**Indoor wall box for optical fibre, 24 SC duplex positions**

**Who and why**
- Network operators end their cable here, in basements and plant rooms. The customer's patch cords start here.
- One installer hangs the box, splices and tests. Later visits add fibres.

**Goals**
- 24 positions for SC duplex adapters (IEC 61754-4), filled as needed. Cut-out 26.2 x 9.6 mm; their clips need sheet under 2.1 mm.
- Operator's and customer's sides are separate. The operator's side opens with half a turn or less and leaves no loose cover.
- Splices for at least 20 single fibres as shipped, growing on site to all 48. Ribbon fibre must fit too.
- An open cassette rests at the box, hands-free, during splicing.

**Limits**
- Shut, over all fittings but without cables: 560 high, 310 wide, 165 mm deep.
- Mass without hood: 8.5 kg at most.
- Fibre bend radius: 30 mm or more.
- Whatever opens stays open by itself and takes 30 N at its middle without damage.

**Must fit**
- At least five cables of 8 to 11 mm, entering from below, plus one that passes through uncut.
- Heat-shrink splice sleeves 2.4 to 3 mm across, up to 60 mm long.
- At least four 5 mm wall screws, reachable with cassettes in place.
- Our existing customer-side hood, supplied separately. It needs three openings 20 mm wide in the top front edge, at the middle and 100 mm to each side. Its catch needs a central round tab of 15 mm radius, reaching 23 mm below the top, with a 4 mm hole 16.5 mm below the top.

**Environment**
- Indoors, dry, ordinary dust.

**Volume and making**
- 2,000 a year.
- We are an enclosure maker with a general sheet-metal shop, machining, finishing and assembly. Regional suppliers cover castings, extrusions, plastics, rubber, springs and standard hardware.

---

## What the brief fixes

Twenty-four duplex adapters mean 48 fibres. Spliced singly, they need 48 sleeves. The width limit decides how the adapters and cassettes sit, the depth limit decides how many cassettes stack, and the mass limit decides the sheet.

The worst load comes with the box open: 30 N on whatever serves as a work surface, plus that part's own weight.

## Where the fibre and the patch cords go

| Choice | Taken | Rejected, and why |
|---|---|---|
| Two sides | Customer above, operator below, level panel between | Side by side: a 225 mm cassette leaves 85 mm of the 310 mm limit. Plugs and boots take 44 mm on each side of an upright panel, 88 mm before any cord bends |
| Adapters | Two rows of 12, pitch 17 mm | One row: about 270 mm between the ledges, even at the width limit, gives a pitch of 11 mm and about 2 mm between adapters |
| Access | Fold-down door | Side-hung door or lift-off cover: neither gives a place to rest a cassette |
| Shell | Steel sheet, 1.5 mm | 2 mm throughout adds about 1.8 kg and breaks the mass limit. A moulded shell needs very large tools for 2,000 a year |

The box is 480 x 280 x 130 mm. The panel's underside lies 324 mm up. Adapters stand 7.7 mm apart, which leaves room for a plug's grip. A bought blank clips into each empty cut-out, which would otherwise leave 26.2 x 9.6 mm open between the two sides.

## Four cassettes deep

Each cassette is 13 mm thick and takes 12 sleeves: six grooves, two sleeves deep. Four cassettes hold 48 single fibres; one holds 48 as four-fibre ribbons. We ship two, which gives 24 single splices. Two 13 mm sleeves on the post keep the places of the others.

From the back, the depth adds up like this:

- mounting plate face at 13.5 mm
- carrier face at 55 mm, with spare tube behind it
- four cassettes, to 107 mm
- thumb screw head, to 112 mm
- tip of the door's peg at 115 mm
- inside of the door at 128 mm

The post is 50 mm long against a 52 mm stack, so the thumb screw clamps the cassettes and not the post. A stud through the centre holes of the first two, and small pegs from each cassette to the next, stop them turning.

Slack lies against a rim of 98 mm inside radius. The six inner hooks have stems whose outer faces stand at 47 mm radius.

## A door that is also a shelf

The door turns on two brackets and stops at 112 degrees, so it slopes 22 degrees. A peg through the cassette's centre hole keeps it from sliding off.

At each side a nose on the bracket cradles an 8 mm steel pin, 13 mm behind the pivot:

- Moment: 30 N x 0.144 m + 2.4 N m of door weight = 6.7 N m.
- Force on each pin: 6.7 / 0.013 / 2 = about 260 N.
- Bearing on 14 mm²: 19 MPa.
- Bending in the pin's 6.1 mm tail, 2.25 mm from the load: 26 MPa.

A 100 N lean on the outer edge is outside the brief. It would put about 1.25 kN on each pin, or 126 MPa in the tail.

Each pivot is a shoulder rivet with a nylon washer and a wave washer. The shoulder holds the wave washer at 1.9 mm, from 3 mm free, so nobody adjusts it. I estimate 1 to 2 N m of braking for the pair, against about 2.7 N m of door weight when level. The door should sink to its stops, not drop. That needs testing.

A bought quarter-turn latch swings its cam up through a slot in the panel. The tip stands 10.5 mm above the panel and catches behind the slot's front edge. Left bare, the slot would open 54 x 9 mm between the two sides, so a riveted cover closes it. The cover is 13 mm high inside, which lets the cam turn, and 14.5 mm outside, just lower than the adapters.

## Six cut cables and one uncut

Six floor holes of 20.5 mm take M20 glands for 7 to 13 mm cable. At 35 mm pitch, their 26 mm nuts clear each other.

An uncut cable can't be threaded through a gland. Its stripped loop comes up through a slot 85 mm long, at 37 mm radius. A plate then shuts the slot, and a bar clamps both legs against the plate's tongue.

## Pieces, materials, processes

| Piece | Material | Process | What that asks of the shape |
|---|---|---|---|
| Body, floor | Steel DC01, 1.5 | Turret punch, bend, spot-weld, powder | One inside radius, reliefs at corners |
| Roof, loop plate | DC01, 1.5 | Laser, bend, powder; loop plate tumbled first | Cut-outs run right through bends |
| Door | DC01, 2 | Laser, bend, drill, powder | Open corners, 1 mm play a side for coat and scatter |
| Mounting plate, adapter panel | Galvanised DX51D, 1.5 | Turret punch, bend | Few hole sizes; no coat needed indoors |
| Slot cover | DX51D, 1.5 | Laser, bend, tumble | Open corners; sides lower than the top is wide, so that a punch fits between them |
| Carrier | DX51D, 2 | Laser, bend, drill, tumble | Feet turned outward for the screwdriver |
| Hinges, clamp bar | S235, 2.5 | Laser, drill, tumble, zinc; hinges bent | Bores with play for the coat |
| Anchor link | DC01, 1.5 | Laser, bend, tumble, zinc | Rounded hook corners |
| Pivot rivets, stop pins | C10C | Turned, zinc, riveted | Soft tails, 0.4 mm proud to fill a countersink |
| Cassette | ABS | Injection moulded | 1° draft, a window under every overhang |
| Splice holder | EPDM | Compression moulded | Grooves open upward, flat underside |
| Pads | Foam | Die-cut | Plain outline |
| Post | 11SMnPb30 | Sawn, turned | M5 in both ends |
| Sleeves | Acetal | Turned | Plain bore |
| Thumb screw | Brass | Turned, nickel | Thread relief |

Bought: latch, gland, adapters, blanks, pigtails, caps, splice protectors, washers, clinch studs and standoffs, screws, nuts and blind rivets.

## Order of assembly

1. Spot-weld the floor to the body's sills and back.
2. Clinch studs and standoffs; powder-coat with threads and rivet seats masked.
3. Rivet in the stop pins.
4. Lower the mounting plate in from above and screw it down. Rivet the slot cover to the adapter panel and fit the panel, then rivet on the roof, which closes that way in.
5. Stack washers and brackets on the pivot rivets and set them in the sides.
6. Fit the loop plate, clamp and anchor link.
7. Fit the latch to the door. Set the door on its brackets so that it sits square, then tighten; 4.8 mm holes over M4 studs allow this.
8. Screw in the carrier with its post. Fit gland, adapters, blanks, plugs and cassettes.

## Check against the brief

| Target | Verdict |
|---|---|
| 24 SC duplex positions | Met: 26.2 x 9.6 mm cut-outs in 1.5 mm sheet |
| 560 x 310 x 165 mm | Met: 505.5 x 280 x 147 mm, over gland, knob and wall seats |
| 8.5 kg | Met by estimate: about 7.0 kg in the large sheet parts, 7.7 kg in all as shipped. All adapters, plugs, glands and four cassettes add about 0.5 kg, so a full box must be weighed before release |
| Separate sides, half a turn, no loose cover | Met: the panel lies between, with blanks in its empty cut-outs and a cover over the latch's slot; 90°, hinged door |
| 20 splices, growing to 48 | Met: 24, then 48 with two more cassettes |
| Ribbon fibre | Met: 48 fibres in one cassette |
| Splice sleeves 2.4 to 3 mm, up to 60 mm long | Met: nibs 2.2 mm apart in 3.4 mm grooves, and 75 mm between the rim's walls at the outermost groove |
| Cassette rests hands-free | Met by the peg, on a slope |
| Bend radius 30 mm | Met at the cassette's inner hooks (47 mm) and the loop slot (37 mm); pigtail runs to be tested |
| Stays open, takes 30 N | Stays open: met, its weight holds it on the stops, 22° below level. 30 N: 26 MPa in each pin's tail, or 52 MPa if only one stop bears, against about 180 MPa yield for soft C10C; riveted seats and clinched studs to be tested |
| Five cables and one uncut | Met: six ports and the slot |
| Four wall screws | Met: five, clear of the cassettes; the one just above the panel goes in before the middle adapters |
| Hood | Openings and tab are as given; trial fit to be done |
| Indoors, dry, ordinary dust | Met with powder, zinc and galvanised sheet; no gasket, so some dust gets in, but fitted adapters are plugged below and capped above, and splices are sleeved |

Trade-offs I accept:

- The wing knob opens without a key.
- Gaps of up to 6 mm remain round the hinges.
- Gaps of 3 mm remain at the corners of the slot cover.
- Spare ports stay open until the installer plugs them.

Not accepted, and still open: nothing above the gland clamps a cable's strength member. The box needs a clamp there for each cable.

design.py (build123d, millimetres) builds the pieces and their assembly, and ends with product, the parts list, where each made piece names the folder of its shop programs. Its other words: bodies: what moves as one, the first standing still; joins: how the copies of a body hold; joints: a tree, each at 0 in the pose drawn; after: joints that move first; holds_by: the pair that keeps a setting, or hand, or load; flexible: thin and springy; stops: copies that meet at the end of a range; cables: drawn only; order: each copy with the way it comes from, and how far; show: about six seconds of the product at work; stands: false if it is held, hung or bolted down; mounted: what a wall, door or bench holds; set: formed after fitting; comes_out: pulls right out; carries: the load of its use; yearly: how many are made in a year; spec: the ratings, loads, sizes and flows of such a product; turn: leaves its place by turning. Part 1 of 2:

FILE: design.py
from math import asin, cos, degrees, radians, sin

from build123d import *


# Box: x from the middle, y from the outside of the back, z from the lower edges of the sides
HEIGHT, WIDTH, DEPTH = 480, 280, 130
T, THICK = 1.5, 2  # sheet, thicker for the door and the carrier; every inside radius is one thickness
BEND = 2 * T
RELIEF = 1  # corner reliefs reach this far past the bends
SEAM = 0.5
DOOR_PLAY = 1
HALF = WIDTH / 2 - THICK - DOOR_PLAY  # outside of a side
FRONT = DEPTH - THICK  # inside of the shut door
SIDE, SIDE_CORNER = FRONT - DOOR_PLAY, 8
FLOOR, FLOOR_LIP, LIP_W = FRONT - 2, 11, 252  # the shut door laps the floor's front lip
LINE_H = 324  # top of the line side
POST = 18  # depth of the sides above it
LEDGE, SLOT = 17, 2
SILL, SILL_TO = 15, 91  # the floor is spot-welded on these
REAR_W, FLOOR_REAR, ROOF_REAR = 256, 16, 30  # rear flanges of floor and roof
LIFT = 132.7  # the box hangs this high above the open door's knob

# Floor ports: six for M20 glands; the installer plugs those that stay spare
PORT_D, PORT_Y, PORT_PITCH = 20.5, -34, 35
PORTS = [(i * PORT_PITCH, PORT_Y) for i in (-3, -2, -1, 1, 2, 3)]
CABLE_D = 10

# Double hole for an uncut cable: its stripped loop comes up through the slot at R37, then a plate shuts the slot and clamps both legs
LOOP_D, LOOP_APART, LOOP_NECK = 16, 20, 10
LOOP_SLOT_TO = -114  # the slot, with its plate under it
LOOP_PLATE, LOOP_TONGUE, LOOP_PLATE_Y = (40, 80), 21, PORT_Y - CABLE_D / 2
LOOP_STUDS = [(s * 15.5, -55) for s in (-1, 1)]
CLAMP_BAR, CLAMP_Z = (36, 12, 2.5), -13

# Wall screws, 5 mm: raised seats in the back, reached through the mounting plate
WALL_HOLES = [(-70, 408), (70, 408)]
WALL_HOLES += [(0, 341), (-118, 70), (118, 70)]  # above the panel and beside the cassettes
SEAT_D, SEAT_H, WALL_HOLE_D, ACCESS_D = 14, 2, 5.5, 11

# Roof
ROOF_LIP, ROOF_SIDE = 10, 12
NOTCH_W, NOTCH_X = 20, 100
TAB_R, TAB_DROP, TAB_BLEND, TAB_HOLE, TAB_HOLE_DROP = 15, 23, 8, 4, 16.5
MITRE_Y = -T - BEND - RELIEF
ROOF_RIVETS = [(x, HEIGHT - 16) for x in (-100, 0, 100)]
RIVET_D, RIVET_HOLE = 3.2, 3.4  # the coat closes the hole to 3.3

# Mounting plate
PLATE_W, PLATE_LOW, PLATE_TOP = 265, 14, 467
PLATE_BACK = 12  # on standoffs in the back
PLATE_FACE = PLATE_BACK + T
TIE_D, COLUMN_X = 4.5, 105
TIE_HOLES = [(x, z) for x in (-COLUMN_X, COLUMN_X) for z in (439, 427, *range(391, 342, -12))]
TIE_HOLES += [(x, z) for x in range(-70, 71, 35) for z in (378, 438)] + [(0, 456)]
TIE_HOLES += [(x, 298) for x in (-50, 0, 50)] + [(x, 252) for x in range(-100, 101, 25) if x]
TIE_HOLES += [(x, z) for x in (-75, 75) for z in (42, 85)]
STANDOFFS = [(x, z) for x in (-COLUMN_X, COLUMN_X) for z in (418, 450)]
TOP_SCREW = (0, 408)

# Adapter panel: cut-outs for SC duplex adapters, IEC 61754-4
CUTOUT = (9.6, 26.2)
PANEL_PITCH, PANEL_COLUMNS, PANEL_ROWS = 17, 12, (-36, -84)
CUTOUTS = [((i - (PANEL_COLUMNS - 1) / 2) * PANEL_PITCH, y) for y in PANEL_ROWS for i in range(PANEL_COLUMNS)]
PANEL_LIP, PANEL_CORNER = 9, 5
PANEL_SCREWS = [(s * (HALF - 10.5), y) for s in (-1, 1) for y in (-40, -105)]
PANEL_THREAD, COLLAR_H, PANEL_SLOT = 4, 1.3, (6, 4.5)  # slots across the box take up the scatter of the body's bends
ADAPTER = (9.3, 25.9, 27.6)  # body of an SC duplex adapter
ADAPTER_FLANGE, SC_PITCH, SC_PORT = (34.7, 3), 12.7, (7.5, 9.1)
CLIP_GRIP = 2.1  # from the flange to the clips' tongues
BLANK, BLANK_SKIRT = (12, 32, 1.5), 5  # fills an empty cut-out
PLUG_L, BOOT_L = 23, 21

# Door and hinges
DOOR_H, DOOR_SIDE, DOOR_CORNER, SMALL_CORNER = 337, 14.5, 5, 2
DOOR_LOW = 2.5  # its lower edge swings back clear under the sides, so that only the stops bear
PEG_Z = 148  # the peg holds a cassette on the sloping door while its fibres are spliced
OPEN = 112
PIVOT_IN, PIVOT_Z = 12, 8  # from the door's inner face, and above the sides' lower edges
PIVOT_Y = PIVOT_IN - FRONT
HINGE_T, HINGE_FROM, HINGE_TO, HINGE_FOOT, HINGE_EAR, EYE_R = 2.5, 8, 36, 19, 14, 8
HINGE_STUD_IN, HINGE_STUDS, HINGE_HOLE = 10, (16, 30), 4.8  # M4 studs and nuts in wide holes, so that the door can be set

# Stops: a nose of each hinge cradles a riveted steel pin on 14 mm2; 30 N at mid-door gives 260 N a side, 100 N at its edge 1.3 kN
STOP_BACK, STOP_UP, STOP_D, STOP_L = 13, 2.5, 8, 5  # from the pivot
NOSE_L, CRADLE = 15, 2.5

# Pivots: each hinge turns on a shoulder rivet, between a nylon washer and a wave washer that brakes the door's fall
PIVOT_D, EYE_PLAY, PIVOT_HEAD_D, PIVOT_HEAD_H = 8, 0.2, 15, 1.5  # the head covers the wave washer
TAIL_D, TAIL_PROUD, TAIL_HOLE, TAIL_SINK = 6, 0.4, 6.1, 8  # rivets and stop pins are set flush into countersinks in the sides, and left unpainted
WASHER_OD, WASHER_ID, WASHER_T = 16, 8.4, 1
WAVE_OD, WAVE_T, WAVE_H = 15, 0.8, 1.9  # DIN 137 B8, 3 high when free
SHOULDER = WASHER_T + HINGE_T + WAVE_H
HINGE_X = HALF - T - WASHER_T
DOOR_STUDS = [(s * (HINGE_X - HINGE_STUD_IN), PIVOT_Z + z) for s in (-1, 1) for z in HINGE_STUDS]

# Latch: standard 19 x 16 double-D hole; its cam turns up through a slot in the panel
LATCH_X, LATCH_Z = -38, 310
LATCH_D, LATCH_FLAT, LATCH_L = 19, 16, 16
CAM_L, CAM_W, CAM_T, CAM_CRANK = 26, 16, 2, 6
CAM_SLOT, CAM_PLAY = (54, 9), 0.5
CAM_SLOT_Y = -DEPTH + LATCH_L - CAM_CRANK - CAM_PLAY + CAM_SLOT[1] / 2

# Slot cover: keeps the two sides apart; higher inside than the cam's tip, lower outside than the adapters
COVER, COVER_FOOT, COVER_Y = (62, 19, 14.5), 12, CAM_SLOT_Y + 2
COVER_RIVET_X = COVER[0] / 2 + 6.5
COVER_RIVETS = [(LATCH_X + s * COVER_RIVET_X, COVER_Y) for s in (-1, 1)]

# Anchor link on the left side
LINK_AT, LINK_ANGLE = (-78, 20), 53
LINK_L, LINK_W, LINK_HOOK = 43, 12, 11

# Cassette: x and y in its floor, z up from its underside
TRAY_Z = 130
TRAY_H, WALL, DRAFT, SHUT_OFF = 13, 2, 1, 3
RIM_R, EAR_R, EAR_UP = 100, 112.5, 31
ENTRY_ANGLE, ENTRY_FROM, ENTRY_TO = 36, -2, 31
PAD, PAD_CORNER, PAD_AT = (26, 14, 10), 1, (113.2, 6)
CATCH_L, CATCH_W, CATCH_GAP = 4, 4, 21  # two catches press each pad down by 1; it pulls out for another fibre
TUBE_D = 3  # soft tubes round the fibres; the combs' grooves squeeze them to 2.5 and take the pull
COMB_R, COMB_PITCH, COMB_RIBS, COMB_L, RIB = 113.5, 4, 7, 18, 1.5
ARM_ANGLES, ARM_TIP, TAB_W = (90, 210, 330), 50, 10
TAB_ANGLES, TAB_TIP = (51, 129, 240, 300), 88
HOOKS = [(46, a) for a in range(0, 360, 60)] + [(96, 9), (96, 171)]
HOOK_L, HOOK_W = 14, 7
BOSS_Y, BOSS_D, BOSS_HOLE, CENTRE_HOLE = 20, 12.5, 8.3, 5.5
STACK_R, STACK_D, STACK_PEG = 102.5, 8, 3.2
BEADS = (23, 35)
TRAY_HOLES, TRAY_HOLE_D = [(r, a) for r in (58, 89) for a in (30, 150)], 3.5

# Splice holder: six grooves, each two protectors deep. For 48 fibres that is one cassette of four-fibre ribbons, or four of single fibres
SPLICE_Y, SPLICE_PITCH, GROOVES, SPLICE_L = -74, 6, 6, 27
HOLDER_BASE, HOLDER_H, GROOVE_W = 1, 7.5, 3.4
NIB_GAP, NIB_L, NIB_PITCH, NIB_LEAD = 2.2, 3, 18, 1  # rubber nibs grip protectors of 2.4 to 3
PROTECTOR_D, PROTECTOR_BORE, PROTECTOR_L = 3, 1.3, 55
RIBBON_W = 1.1  # four fibres side by side

# Cassette carrier and post
CARRIER_FACE, CARRIER_W, CARRIER_H, CARRIER_FOOT = 55, 64, 76, 17
CARRIER_SCREWS = [(s * (CARRIER_W / 2 + 9), z) for s in (-1, 1) for z in (-28, 28)]
PLATE_SCREWS = [TOP_SCREW] + [(x, TRAY_Z + z) for x, z in CARRIER_SCREWS]
POST_D, POST_L, POST_THREAD, POST_TAP, POST_DRILL = 8, 50, 5, 11, 15
SLEEVE_D, SLEEVE_BORE, SLEEVE_L = 12.5, 8.2, TRAY_H  # each of the two takes the place of one more cassette
THUMB_D, THUMB_H, THUMB_L, THUMB_ROUND = 16, 5, 11, 1.5  # head kept low to clear the peg of the shut door
THUMB_PITCH, THUMB_NECK_D, THUMB_NECK_L = 0.8, 3.8, 2
CHAMFER = 0.4

STANDOFF_D = 7.1  # M4 self-clinching standoff
CLEAR = {4: 4.5, 5: 5.5}
LOW = (Align.CENTER, Align.CENTER, Align.MIN)
HIGH = (Align.CENTER, Align.CENTER, Align.MAX)
X, Y, Z = Vector(1, 0, 0), Vector(0, 1, 0), Vector(0, 0, 1)


def flange(corner, inward, leg, length, height, t=T):
    """A square bend with its leg, about the middle of the edge where the outer faces meet."""
    with BuildPart() as part:
        with BuildSketch(Plane(corner, inward, inward.cross(leg))):
            with Locations((2 * t, 2 * t)):
                Circle(2 * t)
                Circle(t, mode=Mode.SUBTRACT)
            Rectangle(2 * t, 2 * t, align=Align.MIN, mode=Mode.INTERSECT)
            with Locations((0, 2 * t)):
                Rectangle(t, height - 2 * t, align=Align.MIN)
        extrude(amount=length / 2, both=True)
    return part.part


def turned(*profile):
    """A round piece from its half section, as (radius, z)."""
    with BuildPart() as part:
        with BuildSketch(Plane.XZ):
            Polygon(*profile, align=None)
        revolve(axis=Axis.Z)
    return part.part


def radial(r, angle):
    return Rot(0, 0, angle) * Pos(r, 0)


def make_body():
    """Back and sides, with ledges for the panel and sills for the floor."""
    top, low = HEIGHT - BEND - SEAM, BEND + RELIEF
    ledge_l, ledge_root = SIDE - POST - SLOT, LINE_H - BEND
    with BuildPart() as body:
        Box(2 * (HALF - BEND), T, top, align=(Align.CENTER, Align.MAX, Align.MIN))  # back
        for s in (-1, 1):
            add(flange((s * HALF, 0, top / 2), -s * X, -Y, top, SIDE))
        with BuildSketch(Plane.YZ):  # the sides narrow to mitred posts above, and are relieved for the sills below
            Polygon((-SIDE, ledge_root), (-POST - SLOT, ledge_root), (-POST - SLOT, ledge_root - RELIEF), (-POST, ledge_root - RELIEF),
                    (-POST, HEIGHT - ROOF_SIDE - SEAM), (MITRE_Y, top), (-SIDE, top), align=None)
            Polygon((0, 0), (0, low), (-low, low), (-low, BEND), (-SILL_TO, BEND), (-SILL_TO, low), (-SILL_TO - SLOT, low), (-SILL_TO - SLOT, 0), align=None)
        extrude(amount=HALF, both=True, mode=Mode.SUBTRACT)
        fillet(body.edges().filter_by(Axis.X).group_by(Axis.Y)[0].group_by(Axis.Z)[0], SIDE_CORNER)
        for s in (-1, 1):
            add(flange((s * HALF, ledge_l / 2 - SIDE, LINE_H), -Z, -s * X, ledge_l, LEDGE))
            add(flange((s * HALF, -(SILL_TO + low) / 2, 0), Z, -s * X, SILL_TO - low, SILL))
        with Locations(*[Plane.XZ * Pos(x, z) for x, z in WALL_HOLES]):  # embossed seats
            Cone(SEAT_D / 2, SEAT_D / 2 + SEAT_H, SEAT_H, align=HIGH)
            with Locations((0, 0, T)):
                Cone(SEAT_D / 2, SEAT_D / 2 + SEAT_H, SEAT_H, align=HIGH, mode=Mode.SUBTRACT)
            Cylinder(WALL_HOLE_D / 2, 2 * SEAT_H, mode=Mode.SUBTRACT)
        with BuildSketch(Plane.XZ):
            with Locations(*PLATE_SCREWS):
                Circle(STANDOFF_D / 2)
            with Locations(*ROOF_RIVETS):
                Circle(RIVET_HOLE / 2)
        extrude(amount=T, mode=Mode.SUBTRACT)
        with Locations(*[Pos(s * HALF, PIVOT_Y + y, PIVOT_Z + z) * Rot(0, 90 * s, 0) for s in (-1, 1) for y, z in ((0, 0), (STOP_BACK, STOP_UP))]):  # for the pivot rivets and stop pins
            CounterSinkHole(TAIL_HOLE / 2, TAIL_SINK / 2, T, 90)
        with Locations((-HALF, *LINK_AT)):
            Cylinder(2, 2 * T, rotation=(0, 90, 0), mode=Mode.SUBTRACT)
        with Locations(*[(x, y, LINE_H) for x, y in PANEL_SCREWS]):  # drawn collars, tapped
            Cylinder((PANEL_THREAD + T) / 2, T + COLLAR_H, align=HIGH)
            Cylinder(PANEL_THREAD / 2, T + COLLAR_H, align=HIGH, mode=Mode.SUBTRACT)
    return body.part


def make_floor():
    """Underside on z = 0."""
    with BuildPart() as floor:
        with BuildSketch():
            for width, front, rear in ((REAR_W, PIVOT_Y + WASHER_OD, -T - BEND), (2 * (HALF - BEND - SEAM), PIVOT_Y + NOSE_L + 1, MITRE_Y),
                                       (2 * (HINGE_X - HINGE_T - 1), PIVOT_Y + WASHER_OD / 2 + 1, MITRE_Y), (LIP_W, BEND - FLOOR, MITRE_Y)):
                with Locations((0, front)):  # the front corners step in round the hinges
                    Rectangle(width, rear - front, align=(Align.CENTER, Align.MIN))
            with Locations(*PORTS):
                Circle(PORT_D / 2, mode=Mode.SUBTRACT)
            with Locations((0, PORT_Y)):
                Rectangle(LOOP_APART, LOOP_NECK, mode=Mode.SUBTRACT)
                Rectangle(LOOP_D, PORT_Y - LOOP_SLOT_TO, align=(Align.CENTER, Align.MAX), mode=Mode.SUBTRACT)
                with GridLocations(LOOP_APART, 0, 2, 1):
                    Circle(LOOP_D / 2, mode=Mode.SUBTRACT)
            with Locations(*LOOP_STUDS):  # for self-clinching studs
                Circle(2, mode=Mode.SUBTRACT)
        extrude(amount=T)
        add(flange((0, -T, 0), -Y, Z, REAR_W, FLOOR_REAR))
        add(flange((0, -FLOOR, 0), Y, Z, LIP_W, FLOOR_LIP))
    return floor.part


def make_loop_plate():
    """Lies under the floor, with its tongue against the cable's legs. Origin: middle of the tongue's face, at the top."""
    width, length = LOOP_PLATE
    with BuildPart() as plate:
        with BuildSketch():
            with Locations((0, -BEND)):
                Rectangle(width, length - BEND, align=(Align.CENTER, Align.MAX))
            with Locations(*[(x, y - LOOP_PLATE_Y) for x, y in LOOP_STUDS]):
                Circle(CLEAR[4] / 2, mode=Mode.SUBTRACT)
        extrude(amount=-T)
        add(flange((0, 0, 0), -Y, -Z, width, LOOP_TONGUE))
        fillet(plate.edges().filter_by(Axis.Z).group_by(Axis.Y)[0] + plate.edges().filter_by(Axis.Y).group_by(Axis.Z)[0], SMALL_CORNER)
        with Locations((0, 0, CLAMP_Z)):
            Cylinder(CLEAR[4] / 2, 2 * T, rotation=(90, 0, 0), mode=Mode.SUBTRACT)
    return plate.part


def make_clamp_bar():
    """Its screw, between the cable's legs, draws both against the tongue."""
    with BuildPart() as bar:
        with BuildSketch():
            RectangleRounded(*CLAMP_BAR[:2], SMALL_CORNER)
            Circle(2, mode=Mode.SUBTRACT)  # M4
        extrude(amount=CLAMP_BAR[2])
    return bar.part


def make_roof():
    """Origin: middle of the top, over the outside of the back."""
    side_l = FRONT - T - SEAM + MITRE_Y
    with BuildPart() as roof:
        with Locations((0, -(FRONT + T) / 2, 0)):
            Box(2 * (HALF - BEND), FRONT - T - 2 * BEND, T, align=HIGH)
        for s in (-1, 1):
            add(flange((s * HALF, MITRE_Y - side_l / 2, 0), -s * X, -Z, side_l, ROOF_SIDE))
        with BuildSketch(Plane.YZ):  # mitres
            Polygon((MITRE_Y, -BEND), (-POST, -ROOF_SIDE), (MITRE_Y, -ROOF_SIDE), align=None)
        extrude(amount=HALF, both=True, mode=Mode.SUBTRACT)
        with Locations((0, MITRE_Y, 0)):
            Box(2 * HALF, RELIEF, T, align=(Align.CENTER, Align.MIN, Align.MAX), mode=Mode.SUBTRACT)
            Box(REAR_W, RELIEF, T, align=(Align.CENTER, Align.MIN, Align.MAX))
        add(flange((0, -T, 0), -Y, -Z, REAR_W, ROOF_REAR))
        add(flange((0, -FRONT, 0), Y, -Z, 2 * HALF, ROOF_LIP))
        with BuildSketch(Plane.XZ.offset(FRONT - T)) as tab:  # the hood's catch
            with Locations((0, TAB_R - TAB_DROP)):
                Circle(TAB_R)
            split(bisect_by=Plane.XZ.offset(ROOF_LIP), keep=Keep.TOP)
            with Locations((0, -ROOF_LIP)):
                Rectangle(4 * TAB_R, 1, align=(Align.CENTER, Align.MIN))
            fillet(tab.vertices().filter_by_position(Axis.X, -TAB_R, TAB_R).filter_by_position(Axis.Y, -ROOF_LIP - 0.1, 0), TAB_BLEND)
            with Locations((0, -TAB_HOLE_DROP)):
                Circle(TAB_HOLE / 2, mode=Mode.SUBTRACT)
        extrude(amount=T)
        with Locations((-HALF, -FRONT, 0), (HALF, -FRONT, 0)):
            Box(*[2 * (BEND + RELIEF)] * 3, mode=Mode.SUBTRACT)
        with Locations((0, -FRONT, 0)):  # slot and notches for the hood's tongues
            Box(NOTCH_W, 2 * (BEND + RELIEF), 2 * BEND, mode=Mode.SUBTRACT)
            with GridLocations(2 * NOTCH_X, 0, 2, 1):
                Box(NOTCH_W, 2 * (BEND + RELIEF), 2 * ROOF_LIP, mode=Mode.SUBTRACT)
        with Locations(*[Plane.XZ * Pos(x, z - HEIGHT, T) for x, z in ROOF_RIVETS]):
            Cylinder(RIVET_HOLE / 2, 2 * T, mode=Mode.SUBTRACT)
    return roof.part


def make_mounting_plate():
    """Face on z = 0; y is the height in the box."""
    length, middle = PLATE_TOP - PLATE_LOW, (PLATE_TOP + PLATE_LOW) / 2
    with BuildPart() as plate:
        with BuildSketch():
            with Locations((0, middle)):
                Rectangle(PLATE_W - 2 * BEND, length)
            for d, places in (TIE_D, TIE_HOLES), (CLEAR[4], PLATE_SCREWS), (ACCESS_D, WALL_HOLES), (STANDOFF_D, STANDOFFS):
                with Locations(*places):
                    Circle(d / 2, mode=Mode.SUBTRACT)
        extrude(amount=-T)
        for s in (-1, 1):  # folded edges
            add(flange((s * PLATE_W / 2, middle, 0), -s * X, -Z, length, PLATE_BACK - SEAM))
    return plate.part


def make_adapter_panel():
    """Underside on z = 0."""
    width, rear = 2 * (HALF - T - SEAM), -PLATE_FACE - 0.5
    with BuildPart() as panel:
        with BuildSketch():
            with Locations((0, rear)):
                Rectangle(width, FRONT - BEND + rear, align=(Align.CENTER, Align.MAX))
            with Locations(*CUTOUTS):
                Rectangle(*CUTOUT, mode=Mode.SUBTRACT)
            with Locations((LATCH_X, CAM_SLOT_Y)):
                Rectangle(*CAM_SLOT, mode=Mode.SUBTRACT)
            with Locations(*PANEL_SCREWS):
                SlotOverall(*PANEL_SLOT, mode=Mode.SUBTRACT)
            with Locations(*COVER_RIVETS):
                Circle(RIVET_HOLE / 2, mode=Mode.SUBTRACT)
        extrude(amount=T)
        add(flange((0, -FRONT, 0), Y, Z, width, PANEL_LIP))
        fillet(panel.edges().filter_by(Axis.Y).group_by(Axis.Z)[-1], PANEL_CORNER)
    return panel.part


def make_slot_cover():
    """Stands over the cam's slot. Underside of its feet on z = 0."""
    length, width, height = COVER
    with BuildPart() as cover:
        with Locations((0, 0, height)):
            Box(length - 2 * BEND, width - 2 * BEND, T, align=HIGH)
        for s in (-1, 1):
            add(flange((0, s * width / 2, height), -s * Y, -Z, length - 2 * (BEND + RELIEF), height - SEAM))
            add(flange((s * length / 2, 0, height), -s * X, -Z, width - 2 * BEND, height - BEND))
            add(flange((s * (length / 2 - T), 0, 0), Z, s * X, width - 2 * BEND, COVER_FOOT + T))
        with GridLocations(2 * COVER_RIVET_X, 0, 2, 1):
            Cylinder(RIVET_HOLE / 2, 4 * T, mode=Mode.SUBTRACT)
    return cover.part


def make_door():
    """Upright, as when shut. Origin: middle of the outer face, level with the sides' lower edges."""
    bend, side_l = 2 * THICK, LINE_H - DOOR_LOW
    with BuildPart() as door:
        with BuildSketch(Plane.XZ):
            with Locations((0, DOOR_LOW)):
                Rectangle(WIDTH - 2 * bend, side_l, align=(Align.CENTER, Align.MIN))
                RectangleRounded(WIDTH - 2 * (bend + RELIEF), DOOR_H - DOOR_LOW, SMALL_CORNER, align=(Align.CENTER, Align.MIN))
            with Locations(*DOOR_STUDS):  # for self-clinching studs
                Circle(2, mode=Mode.SUBTRACT)
            with Locations((0, PEG_Z)):
                Circle(2.5, mode=Mode.SUBTRACT)
        extrude(amount=-THICK)
        with BuildSketch(Plane.XZ):
            with Locations((LATCH_X, LATCH_Z)):
                Circle(LATCH_D / 2 + 0.1)
                Rectangle(2 * LATCH_D, LATCH_FLAT + 0.2, mode=Mode.INTERSECT)
        extrude(amount=-THICK, mode=Mode.SUBTRACT)
        for s in (-1, 1):
            add(flange((s * WIDTH / 2, 0, DOOR_LOW + side_l / 2), -s * X, Y, side_l, DOOR_SIDE, THICK))
        fillet(door.edges().filter_by(Axis.X).group_by(Axis.Y)[-1], DOOR_CORNER)
    return door.part

def make_right_hinge():
    """Origin: on the pivot, in the outer face of the ear."""
    length, middle = HINGE_TO - HINGE_FROM, (HINGE_TO + HINGE_FROM) / 2
    root, edge, front = 2 * HINGE_T - PIVOT_IN, HINGE_EAR - PIVOT_IN, SEAM - PIVOT_IN
    top, under = STOP_UP - STOP_D / 2 + CRADLE, (front - NOSE_L * cos(radians(OPEN))) / sin(radians(OPEN))
    nose = [Vector(p).rotate(Axis.Z, -OPEN) for p in ((NOSE_L, under), (NOSE_L, top), (STOP_BACK - STOP_D / 2, top), (EYE_R / 2, EYE_R / 2))]  # as it lies under its stop pin
    with BuildPart() as hinge:
        with BuildSketch(Plane.YZ) as ear:
            Polygon(*nose, (EYE_R, 0), (edge, 2.5 * EYE_R), (edge, HINGE_TO), (root, HINGE_TO), (root, HINGE_FROM - RELIEF), (front, 0), align=None)
            Circle(EYE_R)
            fillet(ear.vertices().group_by(Axis.Y)[-1].sort_by(Axis.X)[-1], 4)
            Circle((PIVOT_D + EYE_PLAY) / 2, mode=Mode.SUBTRACT)
            with Locations(Rot(0, 0, -OPEN) * Pos(STOP_BACK, STOP_UP + EYE_PLAY / 2)):
                Circle((STOP_D + EYE_PLAY) / 2, mode=Mode.SUBTRACT)
        extrude(amount=-HINGE_T)
        add(flange((0, -PIVOT_IN, middle), Y, -X, length, HINGE_FOOT, HINGE_T))
        fillet(hinge.edges().filter_by(Axis.Y).group_by(Axis.X)[0], 1.5)
        with Locations(*[Pos(-HINGE_STUD_IN, -PIVOT_IN, z) * Rot(90, 0, 0) for z in HINGE_STUDS]):
            Cylinder(HINGE_HOLE / 2, 2 * HINGE_T, mode=Mode.SUBTRACT)
    return hinge.part

def make_left_hinge():
    return make_right_hinge().mirror(Plane.YZ)


def make_rivet_on_side(riveted, *profile):
    """z = 0 is the side's outer face; the profile goes on from the tail, with a shoulder that seats on the inner face."""
    as_set = (0, 0), (TAIL_SINK / 2, 0), (TAIL_HOLE / 2, (TAIL_SINK - TAIL_HOLE) / 2), (TAIL_HOLE / 2, T)
    as_turned = (0, -TAIL_PROUD), (TAIL_D / 2, -TAIL_PROUD), (TAIL_D / 2, T)
    with BuildPart() as rivet:
        add(turned(*(as_set if riveted else as_turned), *profile))
        chamfer(rivet.edges().sort_by(Axis.Z)[-1], CHAMFER)
    return rivet.part


def make_pivot_rivet(riveted=True):
    """The shoulder's length fixes the wave washer's height, so nothing is adjusted."""
    under, top = T + SHOULDER, T + SHOULDER + PIVOT_HEAD_H
    return make_rivet_on_side(riveted, (PIVOT_D / 2, T), (PIVOT_D / 2, under), (PIVOT_HEAD_D / 2, under), (PIVOT_HEAD_D / 2, top), (0, top))


def make_stop_pin(riveted=True):
    return make_rivet_on_side(riveted, (STOP_D / 2, T), (STOP_D / 2, T + STOP_L), (0, T + STOP_L))


def make_anchor_link():
    """A lug that is swung on its stud and locked by its nut. Origin: in its eye."""
    with BuildPart() as link:
        with BuildSketch():
            Circle(LINK_W / 2)
            Rectangle(LINK_L - BEND, LINK_W, align=(Align.MIN, Align.CENTER))
            Circle(CLEAR[4] / 2, mode=Mode.SUBTRACT)
        extrude(amount=T)
        add(flange((LINK_L, 0, 0), -X, Z, LINK_W, LINK_HOOK))
        fillet(link.edges().filter_by(Axis.X).group_by(Axis.Z)[-1], 2)
    return link.part


def make_carrier():
    """Holds the cassettes off the plate, with room for spare tube behind them. Face on z = 0."""
    rise = CARRIER_FACE - PLATE_FACE
    with BuildPart() as carrier:
        Box(CARRIER_W - 4 * THICK, CARRIER_H, THICK, align=HIGH)
        for s in (-1, 1):
            add(flange((s * CARRIER_W / 2, 0, 0), -s * X, -Z, CARRIER_H, rise - 2 * THICK, THICK))
            add(flange((s * (CARRIER_W / 2 - THICK), 0, -rise), Z, s * X, CARRIER_H, CARRIER_FOOT + THICK, THICK))
        with BuildSketch():
            Circle(2.5)  # for an M5 self-clinching stud
            with Locations((0, BOSS_Y)):
                Circle(CLEAR[5] / 2)
            with Locations(*CARRIER_SCREWS):
                Circle(CLEAR[4] / 2)
        extrude(amount=-rise, mode=Mode.SUBTRACT)
    return carrier.part


def tray_outline(inset):
    lean = degrees(asin((EAR_R - RIM_R) / EAR_UP))
    with BuildSketch() as outline:
        with BuildLine():
            low = CenterArc((0, 0), RIM_R - inset, 180 + lean, 180 - 2 * lean)
            high = CenterArc((0, EAR_UP), EAR_R - inset, -lean, 180 + 2 * lean)
            Line(low @ 1, high @ 0)
            Line(high @ 1, low @ 0)
        make_face()
    return outline.sketch


def tray_mouth(offset):
    """The wedge above both entries."""
    with BuildSketch() as wedge:
        with Locations((0, offset / cos(radians(ENTRY_ANGLE)))):
            reach = 2 * RIM_R * Vector(cos(radians(ENTRY_ANGLE)), sin(radians(ENTRY_ANGLE)))
            Polygon((0, 0), reach, (0, 2 * RIM_R), (-reach.X, reach.Y), align=None)
    return wedge.sketch


def entries(r, along):
    """A place in the right entry, and the same in the left; y points out of the cassette."""
    return [Rot(0, 0, s * ENTRY_ANGLE) * Pos(s * r, along) for s in (1, -1)]


def tray_hollows():
    """What is open from below: a window under every arm, tab, hook and catch, and the stacking sockets."""
    root = RIM_R - WALL - 0.5
    with BuildPart() as hollows:
        with BuildSketch():
            for tip, angles in (ARM_TIP, ARM_ANGLES), (TAB_TIP, TAB_ANGLES):
                with Locations(*[radial(root, a) for a in angles]):
                    Rectangle(root - tip + 1, TAB_W + 2, align=(Align.MAX, Align.CENTER))
            with Locations(*[radial(r, a) for r, a in HOOKS]):
                with GridLocations(HOOK_L / 2 + WALL, 0, 2, 1):
                    Rectangle(HOOK_L / 2, HOOK_W + 2)
            with Locations(*entries(*PAD_AT)):
                with GridLocations(CATCH_GAP + 1, 0, 2, 1):
                    Rectangle(CATCH_L - 1, CATCH_W + 2)
        extrude(amount=TRAY_H - WALL, taper=SHUT_OFF)
        with BuildSketch():
            with Locations(*[radial(STACK_R, a) for a in ARM_ANGLES]):
                Circle(STACK_PEG / 2 + 0.25)
        extrude(amount=TRAY_H - WALL, taper=DRAFT / 2)
    return hollows.part


def make_cassette():
    outline, rise = tray_outline(0), TRAY_H - WALL
    on_floor = Plane.XY.offset(WALL)
    with BuildPart() as tray:
        with BuildSketch():  # floor
            add(outline)
            add(tray_mouth(ENTRY_TO), mode=Mode.SUBTRACT)
            Circle(RIM_R)
            with Locations(*[radial(STACK_R, a) for a in ARM_ANGLES]):
                Circle(STACK_D / 2)
            with Locations(*[radial(r, a) for r, a in TRAY_HOLES]):
                Circle(TRAY_HOLE_D / 2, mode=Mode.SUBTRACT)
            Circle(CENTRE_HOLE / 2, mode=Mode.SUBTRACT)
        extrude(amount=WALL)
        with BuildSketch(on_floor):  # outer wall, which opens out to the entries
            add(outline)
            add(tray_outline(WALL), mode=Mode.SUBTRACT)
            add(tray_mouth(ENTRY_TO), mode=Mode.SUBTRACT)
        extrude(amount=rise, taper=DRAFT)
        with BuildSketch(on_floor):  # rim between the entries
            Circle(RIM_R)
            Circle(RIM_R - WALL, mode=Mode.SUBTRACT)
            add(tray_mouth(ENTRY_FROM), mode=Mode.INTERSECT)
        extrude(amount=rise, taper=DRAFT)
        with BuildSketch(on_floor):  # arms, tabs, hooks and catches
            for tip, angles, corner in (ARM_TIP, ARM_ANGLES, 2), (TAB_TIP, TAB_ANGLES, 4):
                with Locations(*[radial(tip, a) for a in angles]):
                    RectangleRounded(2 * corner + 1, TAB_W, corner, align=(Align.MIN, Align.CENTER))
                    with Locations((corner, 0)):
                        Rectangle(RIM_R - WALL / 2 - tip - corner, TAB_W, align=(Align.MIN, Align.CENTER))
            with Locations(*[radial(r, a) for r, a in HOOKS]):
                RectangleRounded(HOOK_L, HOOK_W, 1.5)
            with Locations(*entries(*PAD_AT)):
                with GridLocations(CATCH_GAP + CATCH_L, 0, 2, 1):
                    Rectangle(CATCH_L, CATCH_W)
        extrude(amount=rise, taper=DRAFT)
        with BuildSketch(on_floor):  # bosses
            with GridLocations(0, 2 * BOSS_Y, 1, 2):
                Circle(BOSS_D / 2)
            with Locations(*[radial(STACK_R, a) for a in ARM_ANGLES]):
                Circle(STACK_D / 2)
        extrude(amount=rise, taper=DRAFT)
        with BuildSketch(on_floor):  # combs for the fibre tubes
            with Locations(*entries(COMB_R, ENTRY_TO - COMB_L / 2)):
                with GridLocations(COMB_PITCH, 0, COMB_RIBS, 1):
                    Rectangle(RIB, COMB_L)
        extrude(amount=PAD[2], taper=DRAFT)
        floor = tray.faces().filter_by(Plane.XY).filter_by_position(Axis.Z, WALL - 0.1, WALL + 0.1)
        standing = {edge for face in tray.faces() if face.center().Z > WALL + 0.5 for edge in face.edges()}
        fillet([edge for edge in floor.edges() if edge in standing], WALL / 4)
        with BuildSketch(on_floor):  # low guide beads
            for r in reversed(BEADS):
                Circle(r + 0.5)
                Circle(r - 0.5, mode=Mode.SUBTRACT)
        extrude(amount=0.6)
        with Locations(*[radial(STACK_R, a) * Pos(0, 0, TRAY_H) for a in ARM_ANGLES]):  # pegs key the next cassette
            Cylinder(STACK_PEG / 2, WALL, align=LOW)
        with GridLocations(0, 2 * BOSS_Y, 1, 2):
            Cone(BOSS_HOLE / 2, BOSS_HOLE / 2 + 0.15, TRAY_H, align=LOW, mode=Mode.SUBTRACT)
        add(tray_hollows(), mode=Mode.SUBTRACT)
    return tray.part.fix()


def make_splice_holder():
    width = (GROOVES + 1) * SPLICE_PITCH - GROOVE_W
    with BuildPart() as holder:
        Box(SPLICE_L, width, HOLDER_H, align=LOW)
        with Locations((0, 0, HOLDER_BASE)):
            with GridLocations(0, SPLICE_PITCH, 1, GROOVES):
                Box(SPLICE_L, GROOVE_W, HOLDER_H, align=LOW, mode=Mode.SUBTRACT)
        for x in (-NIB_PITCH / 2, NIB_PITCH / 2):  # nibs, with a lead-in
            with BuildSketch(Plane.YZ.offset(x)):
                Rectangle(width, HOLDER_H, align=(Align.CENTER, Align.MIN))
                with GridLocations(SPLICE_PITCH, 0, GROOVES, 1):
                    half = [(NIB_GAP / 2, HOLDER_BASE), (NIB_GAP / 2, HOLDER_H - NIB_LEAD), (GROOVE_W / 2, HOLDER_H)]
                    Polygon(*half, *[(-y, z) for y, z in reversed(half)], align=None, mode=Mode.SUBTRACT)
            extrude(amount=NIB_L / 2, both=True)
    return holder.part


def make_pad():
    with BuildPart() as pad:
        with BuildSketch():
            RectangleRounded(*PAD[:2], PAD_CORNER)
        extrude(amount=PAD[2])
    return pad.part


def make_post():
    with BuildPart() as post:
        Cylinder(POST_D / 2, POST_L, align=LOW)
        chamfer(post.edges().filter_by(GeomType.CIRCLE), CHAMFER)
        with Locations(Pos(0, 0, POST_L), Rot(180, 0, 0)):  # M5 in both ends
            Cylinder(POST_THREAD / 2, POST_TAP, align=HIGH, mode=Mode.SUBTRACT)
            add(turned((0, 0), (2.1, 0), (2.1, 1.25 - POST_DRILL), (0, -POST_DRILL)), mode=Mode.SUBTRACT)
    return post.part


def make_sleeve():
    with BuildPart() as sleeve:
        Cylinder(SLEEVE_D / 2, SLEEVE_L, align=LOW)
        chamfer(sleeve.edges().filter_by(GeomType.CIRCLE), CHAMFER)
        Cylinder(SLEEVE_BORE / 2, SLEEVE_L, align=LOW, mode=Mode.SUBTRACT)
    return sleeve.part


def make_thumb_screw():
    """The knurled head bears on z = 0."""
    with BuildPart() as screw:
        Cylinder(THUMB_D / 2, THUMB_H, align=LOW)
        fillet(screw.edges().sort_by(Axis.Z)[-1], THUMB_ROUND)
        Cylinder(POST_THREAD / 2, THUMB_L, align=HIGH)  # M5
        chamfer(screw.edges().sort_by(Axis.Z)[0], 0.6)
        with BuildSketch():  # thread relief
            Circle(POST_THREAD / 2)
            Circle(THUMB_NECK_D / 2, mode=Mode.SUBTRACT)
        extrude(amount=-THUMB_NECK_L, mode=Mode.SUBTRACT)
    return screw.part


# Bought: quarter-turn latch with a wing knob; the door's outer face is z = 0
def make_latch_barrel():
    with BuildPart() as barrel:
        Cylinder(LATCH_D / 2, LATCH_L, align=HIGH)
        Box(LATCH_D, LATCH_FLAT, 2 * LATCH_L, mode=Mode.INTERSECT)
        Cylinder(11.5, 2.5, align=LOW)
        chamfer(barrel.edges().group_by(Axis.Z)[-1], 1)
        Cylinder(6.55, 3 * LATCH_L, mode=Mode.SUBTRACT)
    return barrel.part


def make_latch_knob():
    with BuildPart() as knob:
        add(turned((0, -LATCH_L - 0.2), (6.5, -LATCH_L - 0.2), (6.5, 2.7), (9, 2.7), (8, 6), (0, 6)))
        with BuildSketch(Plane.XY.offset(6)):
            SlotOverall(26, 5)
        extrude(amount=9, taper=4)
    return knob.part


def make_latch_cam():
    root, tip = -LATCH_L - 0.2 - CAM_T / 2, -LATCH_L - 0.2 - CAM_T / 2 + CAM_CRANK
    with BuildPart() as cam:
        with BuildSketch(Plane.XZ):
            with BuildLine():
                FilletPolyline((-CAM_W / 2, root), (10.5, root), (13.5, tip), (CAM_L, tip), radius=2)
            trace(line_width=CAM_T)
        extrude(amount=CAM_W / 2, both=True)
        with BuildSketch():
            with Locations((-CAM_W / 2, 0)):
                RectangleRounded(CAM_L + CAM_W / 2, CAM_W, 6, align=(Align.MIN, Align.CENTER))
        extrude(amount=-2 * LATCH_L, mode=Mode.INTERSECT)
        with Locations((0, 0, root - CAM_T / 2)):  # its screw
            Cylinder(5, 3, align=HIGH)
        fillet(cam.edges().sort_by(Axis.Z)[0], 2)
    return cam.part


def make_nut(af, bore, height):
    with BuildPart() as nut:
        with BuildSketch():
            RegularPolygon(af / 2, 6, major_radius=False)
            Circle(bore / 2, mode=Mode.SUBTRACT)
        extrude(amount=height)
    return nut.part


# Bought: SC duplex adapter, IEC 61754-4; its flange bears on z = 0
def make_adapter():
    w, l, h = ADAPTER
    with BuildPart() as adapter:
        with Locations((0, 0, ADAPTER_FLANGE[1] / 2)):
            Box(w, l, h)
            Box(w, *ADAPTER_FLANGE)
            with GridLocations(0, 30.7, 1, 2):
                Cylinder(1.15, h, mode=Mode.SUBTRACT)
            with GridLocations(0, SC_PITCH, 1, 2):
                Cylinder(1.25, h, mode=Mode.SUBTRACT)  # split sleeve
                with Locations((0, 0, -h / 2), (0, 0, h / 2)):
                    Box(*SC_PORT, h - ADAPTER_FLANGE[1], mode=Mode.SUBTRACT)
                    with Locations((w / 2, 0)):
                        Box(2, 2, h / 2, mode=Mode.SUBTRACT)  # key slot
        with GridLocations(0, SC_PITCH, 1, 2):  # hooks that hold a plug
            with Locations((0, -SC_PORT[1] / 2, -6), (0, SC_PORT[1] / 2, -6)):
                Box(3, 1, 1.5)
        with GridLocations(0, l, 1, 2):  # seats of the clips
            Box(7, 0.6, 11, align=HIGH, mode=Mode.SUBTRACT)
    return adapter.part


def make_adapter_clip():
    with BuildPart() as clip:
        Box(7, 0.3, 11, align=(Align.CENTER, Align.MAX, Align.MAX))
        with BuildSketch(Plane.YZ):  # the tongue springs out under the panel
            Polygon((0, -10), (0.7, -CLIP_GRIP), (0.4, -CLIP_GRIP), (-0.3, -10), align=None)
        extrude(amount=2, both=True)
    return clip.part


def make_plug():
    with BuildPart() as plug:
        with BuildSketch():
            RectangleRounded(SC_PORT[0] - 0.1, SC_PORT[1] - 0.1, 0.8)
        extrude(amount=-PLUG_L)
        Cylinder(1.24, ADAPTER_FLANGE[1] / 2, align=LOW)  # ferrule
        with Locations((0, -SC_PORT[1] / 2, -6), (0, SC_PORT[1] / 2, -6)):
            Box(3.2, 1.1, 1.6, mode=Mode.SUBTRACT)
        with Locations(*[(0, s * SC_PORT[1] / 2, z - PLUG_L) for s in (-1, 1) for z in (2, 4, 6)]):  # grip
            Box(SC_PORT[0], 0.8, 1, mode=Mode.SUBTRACT)
    return plug.part


def make_dust_cap():
    with BuildPart() as cap:  # without the ribs that grip
        Box(SC_PORT[0] + 0.04, SC_PORT[1] + 0.04, 8, align=HIGH)
        Box(SC_PORT[0], SC_PITCH - 2, 12.5, align=LOW)
        fillet(cap.edges().group_by(Axis.Z)[-1], 0.8)
    return cap.part


# Bought: blank for an SC duplex cut-out; its flange bears on z = 0
def make_blank():
    w, l, _ = ADAPTER
    with BuildPart() as blank:
        Box(w, l, BLANK_SKIRT, align=HIGH)
        Box(w - 2, l - 2, BLANK_SKIRT, align=HIGH, mode=Mode.SUBTRACT)
        Box(*BLANK, align=LOW)
        with Locations((0, -l / 2, -CLIP_GRIP), (0, l / 2, -CLIP_GRIP)):  # catches under the panel
            Box(4, 1.2, 1.5, align=HIGH)
    return blank.part


# Bought: M20 gland with a long thread, which grips the cable; its sealing ring bears on z = 0, under the floor
def make_gland():
    with BuildPart() as gland:  # body, seal and dome nut as one piece
        add(turned((0, -14), (9.3, -14), (10, -13.3), (10, 0), (12.5, 0), (12.5, 1), (10.6, 1), (10.6, 17), (12, 17), (12, 27), (0, 27)))
        fillet(gland.edges().sort_by(Axis.Z)[-1], 5)
        for z, height in (1, 5.5), (7.5, 9.5):
            add(Pos(0, 0, z) * make_nut(25, 20, height))
        Cylinder(CABLE_D / 2, 60, mode=Mode.SUBTRACT)
    return gland.part


# Bought: fasteners; the self-clinching ones without their flush heads and grooves
def make_stud(d, length):
    return turned((0, 0), (d / 2, 0), (d / 2, length - 0.12 * d), (0.38 * d, length), (0, length))


def make_standoff(length):
    return turned((2, 0), (STANDOFF_D / 2, 0), (STANDOFF_D / 2, length), (2, length))


def make_rivet(grip):
    r = RIVET_D / 2
    return turned((0, 0.5), (1, 0.5), (1, 1.3), (2.3, 1.1), (3.35, 0.5), (3.35, 0), (r, 0), (r, -grip), (2.3, -grip), (2.3, -grip - 1.5), (r, -grip - 3.2), (0, -grip - 3.8))


def make_pan_screw(d, length, head, high):
    with BuildPart() as screw:
        add(turned((0, -length), (d / 2, -length), (d / 2, 0), (head / 2, 0), (head / 2, 0.45 * high), (0.3 * head, high), (0, high)))
        with Locations((0, 0, high)):
            for angle in (0, 90):
                Box(0.9 * d, 0.2 * d, high, rotation=(0, 0, angle), mode=Mode.SUBTRACT)
    return screw.part


def make_socket_screw(length, key, *head):
    """M4, with the half section of its head."""
    with BuildPart() as screw:
        add(turned((0, -length), (2, -length), (2, 0), *head))
        with BuildSketch(Plane.XY.offset(head[-1][1])):
            RegularPolygon(key / 2, 6, major_radius=False)
        extrude(amount=-0.55 * head[-1][1], mode=Mode.SUBTRACT)
    return screw.part


def make_wave_washer():
    wave, turns = (WAVE_H - WAVE_T) / 2, [radians(a) for a in range(0, 360, 10)]
    rims = [Edge.make_spline([(d / 2 * cos(a), d / 2 * sin(a), wave + wave * cos(3 * a)) for a in turns], periodic=True) for d in (WASHER_ID, WAVE_OD)]
    with BuildPart() as washer:
        extrude(Face.make_surface_from_curves(*rims), amount=WAVE_T, dir=Z)
    return washer.part


BOX = Pos(0, 0, LIFT)
BACK = BOX * Plane.XZ.location  # x across, y up, z out from the back
PIVOT = BOX * Pos(0, PIVOT_Y, PIVOT_Z)
SWUNG = PIVOT * Rot(OPEN, 0, 0)
DOOR = SWUNG * Pos(0, -PIVOT_IN - THICK, -PIVOT_Z)
LATCH = DOOR * Plane.XZ.location * Pos(LATCH_X, LATCH_Z)
PANEL = BOX * Pos(0, 0, LINE_H + T)
LINK = BOX * Plane.YZ.location * Pos(*LINK_AT, -HALF)
CARRIER = BACK * Pos(0, TRAY_Z, CARRIER_FACE)
TRAYS = [CARRIER * Pos(0, 0, i * TRAY_H) for i in (0, 1)]
SIDES = [PIVOT * Pos(s * HALF, 0, 0) * Rot(0, -90 * s, 0) for s in (-1, 1)]
GLAND = BOX * Pos(*PORTS[0], T) * Rot(180, 0, 0)
HINGE_FIXINGS = [DOOR * Pos(x, 0, z) * Rot(-90, 0, 0) for x, z in DOOR_STUDS]
SC_PORTS = [(x, y + s * SC_PITCH / 2) for x, y in CUTOUTS[:2] for s in (-1, 1)]
GROOVE_Y, GROOVE_Z = SPLICE_Y + (GROOVES - 1) / 2 * SPLICE_PITCH, WALL + HOLDER_BASE + PROTECTOR_D / 2
TONGUE = BOX * Pos(0, LOOP_PLATE_Y, T)
CLAMP = TONGUE * Pos(0, 0, CLAMP_Z) * Rot(-90, 0, 0)
LOOP_FIXINGS = [BOX * Pos(x, y, 2 * T) * Rot(180, 0, 0) for x, y in LOOP_STUDS]

if __name__ == "__main__":
    cassette, holder, pad, sleeve = make_cassette(), make_splice_holder(), make_pad(), make_sleeve()
    adapter, clip, plug, dust_cap, blank = make_adapter(), make_adapter_clip(), make_plug(), make_dust_cap(), make_blank()
    boot = turned((0.45, 0), (2.9, 0), (2.9, -5), (1.6, -BOOT_L), (0.45, -BOOT_L))
    protector = Cylinder(PROTECTOR_D / 2, PROTECTOR_L) - Cylinder(PROTECTOR_BORE / 2, PROTECTOR_L)
    cap_screw = make_socket_screw(10, 3, (3.5, 0), (3.5, 3.6), (3.15, 4), (0, 4))
    panel_screw, clamp_screw = [make_socket_screw(length, 2.5, (3.8, 0), (3.8, 0.35), (3.45, 0.9), (1.55, 2.2), (0, 2.2)) for length in (6, 16)]
    long_standoff, short_standoff, blind_rivet = make_standoff(PLATE_BACK), make_standoff(10), make_rivet(2 * T)
    pivot_rivet, stop_pin, wave_washer = make_pivot_rivet(), make_stop_pin(), make_wave_washer()
    nylon_washer = Cylinder(WASHER_OD / 2, WASHER_T, align=LOW) - Cylinder(WASHER_ID / 2, WASHER_T, align=LOW)
    m4_stud, m4_nut = make_stud(4, 10), make_nut(7, 4, 5)
    assembly = Compound(children=[
        BOX * make_body(),  # Body-1
        BOX * Pos(0, 0, T) * make_floor(),  # Floor-1
        *[place * m4_stud for place in LOOP_FIXINGS],  # Loop stud

        TONGUE * make_loop_plate(),  # Loop plate-1
        *[place * Pos(0, 0, 2 * T) * m4_nut for place in LOOP_FIXINGS],  # Loop nut
        CLAMP * make_clamp_bar(),  # Clamp bar-1
        CLAMP * Pos(0, 0, -T) * Rot(180, 0, 0) * clamp_screw,  # Clamp screw-1
        BOX * Pos(0, 0, HEIGHT) * make_roof(),  # Roof-1
        *[BACK * Pos(x, z) * Rot(180, 0, 0) * blind_rivet for x, z in ROOF_RIVETS],  # Roof rivet
        *[BACK * Pos(x, z) * long_standoff for x, z in PLATE_SCREWS],  # Back standoff
        BACK * Pos(0, 0, PLATE_FACE) * make_mounting_plate(),  # Mounting plate-1
        *[BACK * Pos(x, z, PLATE_BACK) * short_standoff for x, z in STANDOFFS],  # Standoff
        BACK * Pos(*TOP_SCREW, PLATE_FACE) * cap_screw,  # Plate screw-1
        *[BACK * Pos(x, TRAY_Z + z, PLATE_FACE + THICK) * cap_screw for x, z in CARRIER_SCREWS],  # Plate screw
        CARRIER * make_carrier(),  # Carrier-1
        CARRIER * Pos(0, 0, -THICK) * make_stud(5, 20),  # Locating stud-1
        CARRIER * Pos(0, BOSS_Y) * make_post(),  # Post-1
        CARRIER * Pos(0, BOSS_Y, -THICK) * Rot(180, 0, 0) * make_pan_screw(5, 10, 9.5, 3.7),  # Post screw-1
        *[place * cassette for place in TRAYS],  # Cassette
        *[place * entry * Pos(0, 0, WALL) * pad for place in TRAYS for entry in entries(*PAD_AT)],  # Pad
        *[place * Pos(0, SPLICE_Y, WALL) * holder for place in TRAYS],  # Splice holder
        TRAYS[1] * Pos(0, GROOVE_Y, GROOVE_Z) * Rot(0, 90, 0) * protector,  # Splice protector-1
        *[TRAYS[1] * Pos(0, BOSS_Y, TRAY_H + i * SLEEVE_L) * sleeve for i in (0, 1)],  # Sleeve
        TRAYS[1] * Pos(0, BOSS_Y, TRAY_H + 2 * SLEEVE_L) * make_thumb_screw(),  # Thumb screw-1

        BOX * Pos(0, 0, LINE_H) * make_adapter_panel(),  # Adapter panel-1
        PANEL * Pos(LATCH_X, COVER_Y) * make_slot_cover(),  # Slot cover-1
        *[BOX * Pos(x, y, LINE_H) * Rot(180, 0, 0) * blind_rivet for x, y in COVER_RIVETS],  # Cover rivet
        *[PANEL * Pos(x, y) * blank for x, y in CUTOUTS[2:]],  # Blank
        *[PANEL * Pos(x, y) * panel_screw for x, y in PANEL_SCREWS],  # Panel screw
        *[PANEL * Pos(x, y) * adapter for x, y in CUTOUTS[:2]],  # Adapter
        *[PANEL * Pos(x, y) * Rot(0, 0, a) * Pos(0, ADAPTER[1] / 2) * clip for x, y in CUTOUTS[:2] for a in (0, 180)],  # Adapter clip
        *[PANEL * Pos(x, y) * plug for x, y in SC_PORTS],  # Plug
        *[PANEL * Pos(x, y, -PLUG_L) * boot for x, y in SC_PORTS],  # Plug boot
        *[PANEL * Pos(x, y, (ADAPTER[2] + ADAPTER_FLANGE[1]) / 2) * dust_cap for x, y in SC_PORTS],  # Dust cap
        GLAND * make_gland(),  # Cable gland-1
        GLAND * Pos(0, 0, -T - 6) * make_nut(26, 20, 6),  # Gland nut-1
        LINK * m4_stud,  # Link stud-1
        LINK * Pos(0, 0, T) * Rot(0, 0, LINK_ANGLE) * make_anchor_link(),  # Anchor link-1
        LINK * Pos(0, 0, 2 * T) * m4_nut,  # Link nut-1
        *[Pos(0, STOP_BACK, STOP_UP) * side * stop_pin for side in SIDES],  # Stop pin
        *[side * pivot_rivet for side in SIDES],  # Pivot rivet
        *[side * Pos(0, 0, T) * nylon_washer for side in SIDES],  # Pivot washer
        *[side * Pos(0, 0, T + WASHER_T + HINGE_T) * wave_washer for side in SIDES],  # Wave washer
        SWUNG * Pos(-HINGE_X, 0, 0) * make_left_hinge(),  # Left hinge-1
        SWUNG * Pos(HINGE_X, 0, 0) * make_right_hinge(),  # Right hinge-1
        DOOR * make_door(),  # Door-1
        *[place * m4_stud for place in HINGE_FIXINGS],  # Hinge stud
        *[place * Pos(0, 0, THICK + HINGE_T) * m4_nut for place in HINGE_FIXINGS],  # Hinge nut
        DOOR * Pos(0, 0, PEG_Z) * Rot(-90, 0, 0) * make_stud(5, 15),  # Door peg-1
        LATCH * make_latch_barrel(),  # Latch barrel-1
        LATCH * Pos(0, 0, -THICK - 3) * make_nut(22, LATCH_D, 3),  # Latch nut-1
        LATCH * make_latch_knob(),  # Latch knob-1
        LATCH * make_latch_cam(),  # Latch cam-1
    ])


def copies(name, count):
    return [f"{name}-{i + 1}" for i in range(count)]


def run(x, y, z, way):
    return ["box", [x, y, z + LIFT], list(way)]


def loop(s, y, r, drop, angles):
    """Points round the cassettes' middle, lowered by drop: clockwise for s = 1, mirrored for s = -1."""
    return [run(s * r * cos(a), y, TRAY_Z - drop + r * sin(a), (s * sin(a), 0, -cos(a))) for a in map(radians, angles)]


def entry(s, groove, *alongs):
    """Points in a groove of the front cassette's comb, and on under its pad."""
    inward = (s * sin(radians(ENTRY_ANGLE)), 0, -cos(radians(ENTRY_ANGLE)))
    places = [(entries(COMB_R + (groove - 0.5) * COMB_PITCH, along)[0].position, up) for along, up in alongs]
    return [["cassettes", [s * p.X, TRAY_FLOOR - up, LIFT + TRAY_Z + p.Y], list(inward)] for p, up in places]


def over_top(s):
    return loop(s, -CARRIER_FACE + 3 + 2 * s, RIM_R + 4, 0, [90])


def tube(s, groove):
    """From behind the cassettes through a comb."""
    return over_top(s) + entry(s, groove, (ENTRY_TO, TUBE_D / 2), (ENTRY_TO - COMB_L, TUBE_D / 2))


def ribbon(s, groove, radii, spliced=True):
    """From its tube round the front cassette, and into the splice."""
    y, reach = TRAY_FLOOR - 1.5, RIM_R - 3.5
    points = loop(s, y, RIM_R + 1, 0, [0]) + loop(s, y, reach - 1, 0, [-25, -55])
    for r in radii:
        points += loop(s, y, r, reach - r, range(270, -45 if r == radii[-1] else -90, -45))
    points += [run(s * PROTECTOR_L / 2, TRAY_FLOOR + WALL - GROOVE_Z, TRAY_Z + GROOVE_Y, (-s, 0, 0))] * spliced
    return entry(s, groove, (ENTRY_TO - COMB_L, TUBE_D / 2), (ENTRY_FROM, RIBBON_W / 2)) + [["cassettes", at, way] for _, at, way in points]


# The cable has two ribbons of four fibres, each in a tube. One is spliced to the ribbon of a fan-out, whose four legs end in the plugs; the other is spare
UP, TRAY_FLOOR = (0, 0, 1), -CARRIER_FACE - TRAY_H - WALL
CABLES = [{"d": CABLE_D, "finish": "black rubber", "through": [run(*PORTS[0], -35, UP), run(*PORTS[0], 19, UP)]}]
CABLES += [{"d": TUBE_D, "finish": "#55555c plastic",
            "through": [run(PORTS[0][0] + 3 * i - 1.5, PORT_Y, 19, UP), *loop(1, PORT_Y - 6, RIM_R + 5 - 3 * i, 0, (180, 135)), *tube(1, -i)]} for i in (0, 1)]
CABLES += [{"d": RIBBON_W, "finish": "#8a8a92 plastic", "through": ribbon(1, -i, (93 - 3 * i, 84 - 3 * i), spliced=i)} for i in (0, 1)]
CABLES += [{"d": 0.9, "finish": "#c9c6cc plastic",
            "through": [run(x, y, LINE_H + T - PLUG_L - BOOT_L, (0, 0, -1)), *loop(-1, y, RIM_R - 8, 0, range(0, -226, -45)), *over_top(-1)]} for x, y in SC_PORTS]
CABLES += [{"d": TUBE_D, "finish": "#c9c6cc plastic", "through": tube(-1, -1)},
           {"d": RIBBON_W, "finish": "#b5652a plastic", "through": ribbon(-1, -1, [87])}]

BEIGE, ZINC, YELLOW = "#d9d0a8 paint", "zinc steel", "brass"
LATCH_UNIT = "quarter-turn cam latch 19 x 16 with wing knob, cam 26, cranked 6"
ADAPTER_UNIT = "SC duplex adapter with flange and panel clips, IEC 61754-4"
PIGTAIL_UNIT = "SC fan-out pigtail, four-fibre ribbon to four 0.9 mm legs, IEC 61754-4"
GLAND_UNIT = "cable gland M20 x 1.5, thread 15 long, cable 7 to 13 mm, nylon"
DOOR_IN = Plane(DOOR).y_dir  # from the door's outer face to its inner
DOOR_OUT = -DOOR_IN
UNSCREWED = (THUMB_L - 2 * TRAY_H - 2 * SLEEVE_L + POST_L) / THUMB_PITCH * 360

product = {
    "name": "Fibre termination box, 24 SC duplex",
    "yearly": 2000,
    "pieces": {
        "Body": {"folder": "body", "material": "steel DC01", "finish": BEIGE},
        "Floor": {"folder": "floor", "material": "steel DC01", "finish": BEIGE},
        "Roof": {"folder": "roof", "material": "steel DC01", "finish": BEIGE},
        "Door": {"folder": "door", "material": "steel DC01", "finish": BEIGE},
        "Mounting plate": {"folder": "mounting_plate", "material": "galvanised steel DX51D", "finish": ZINC},
        "Adapter panel": {"folder": "adapter_panel", "material": "galvanised steel DX51D", "finish": ZINC},
        "Slot cover": {"folder": "slot_cover", "material": "galvanised steel DX51D", "finish": ZINC},
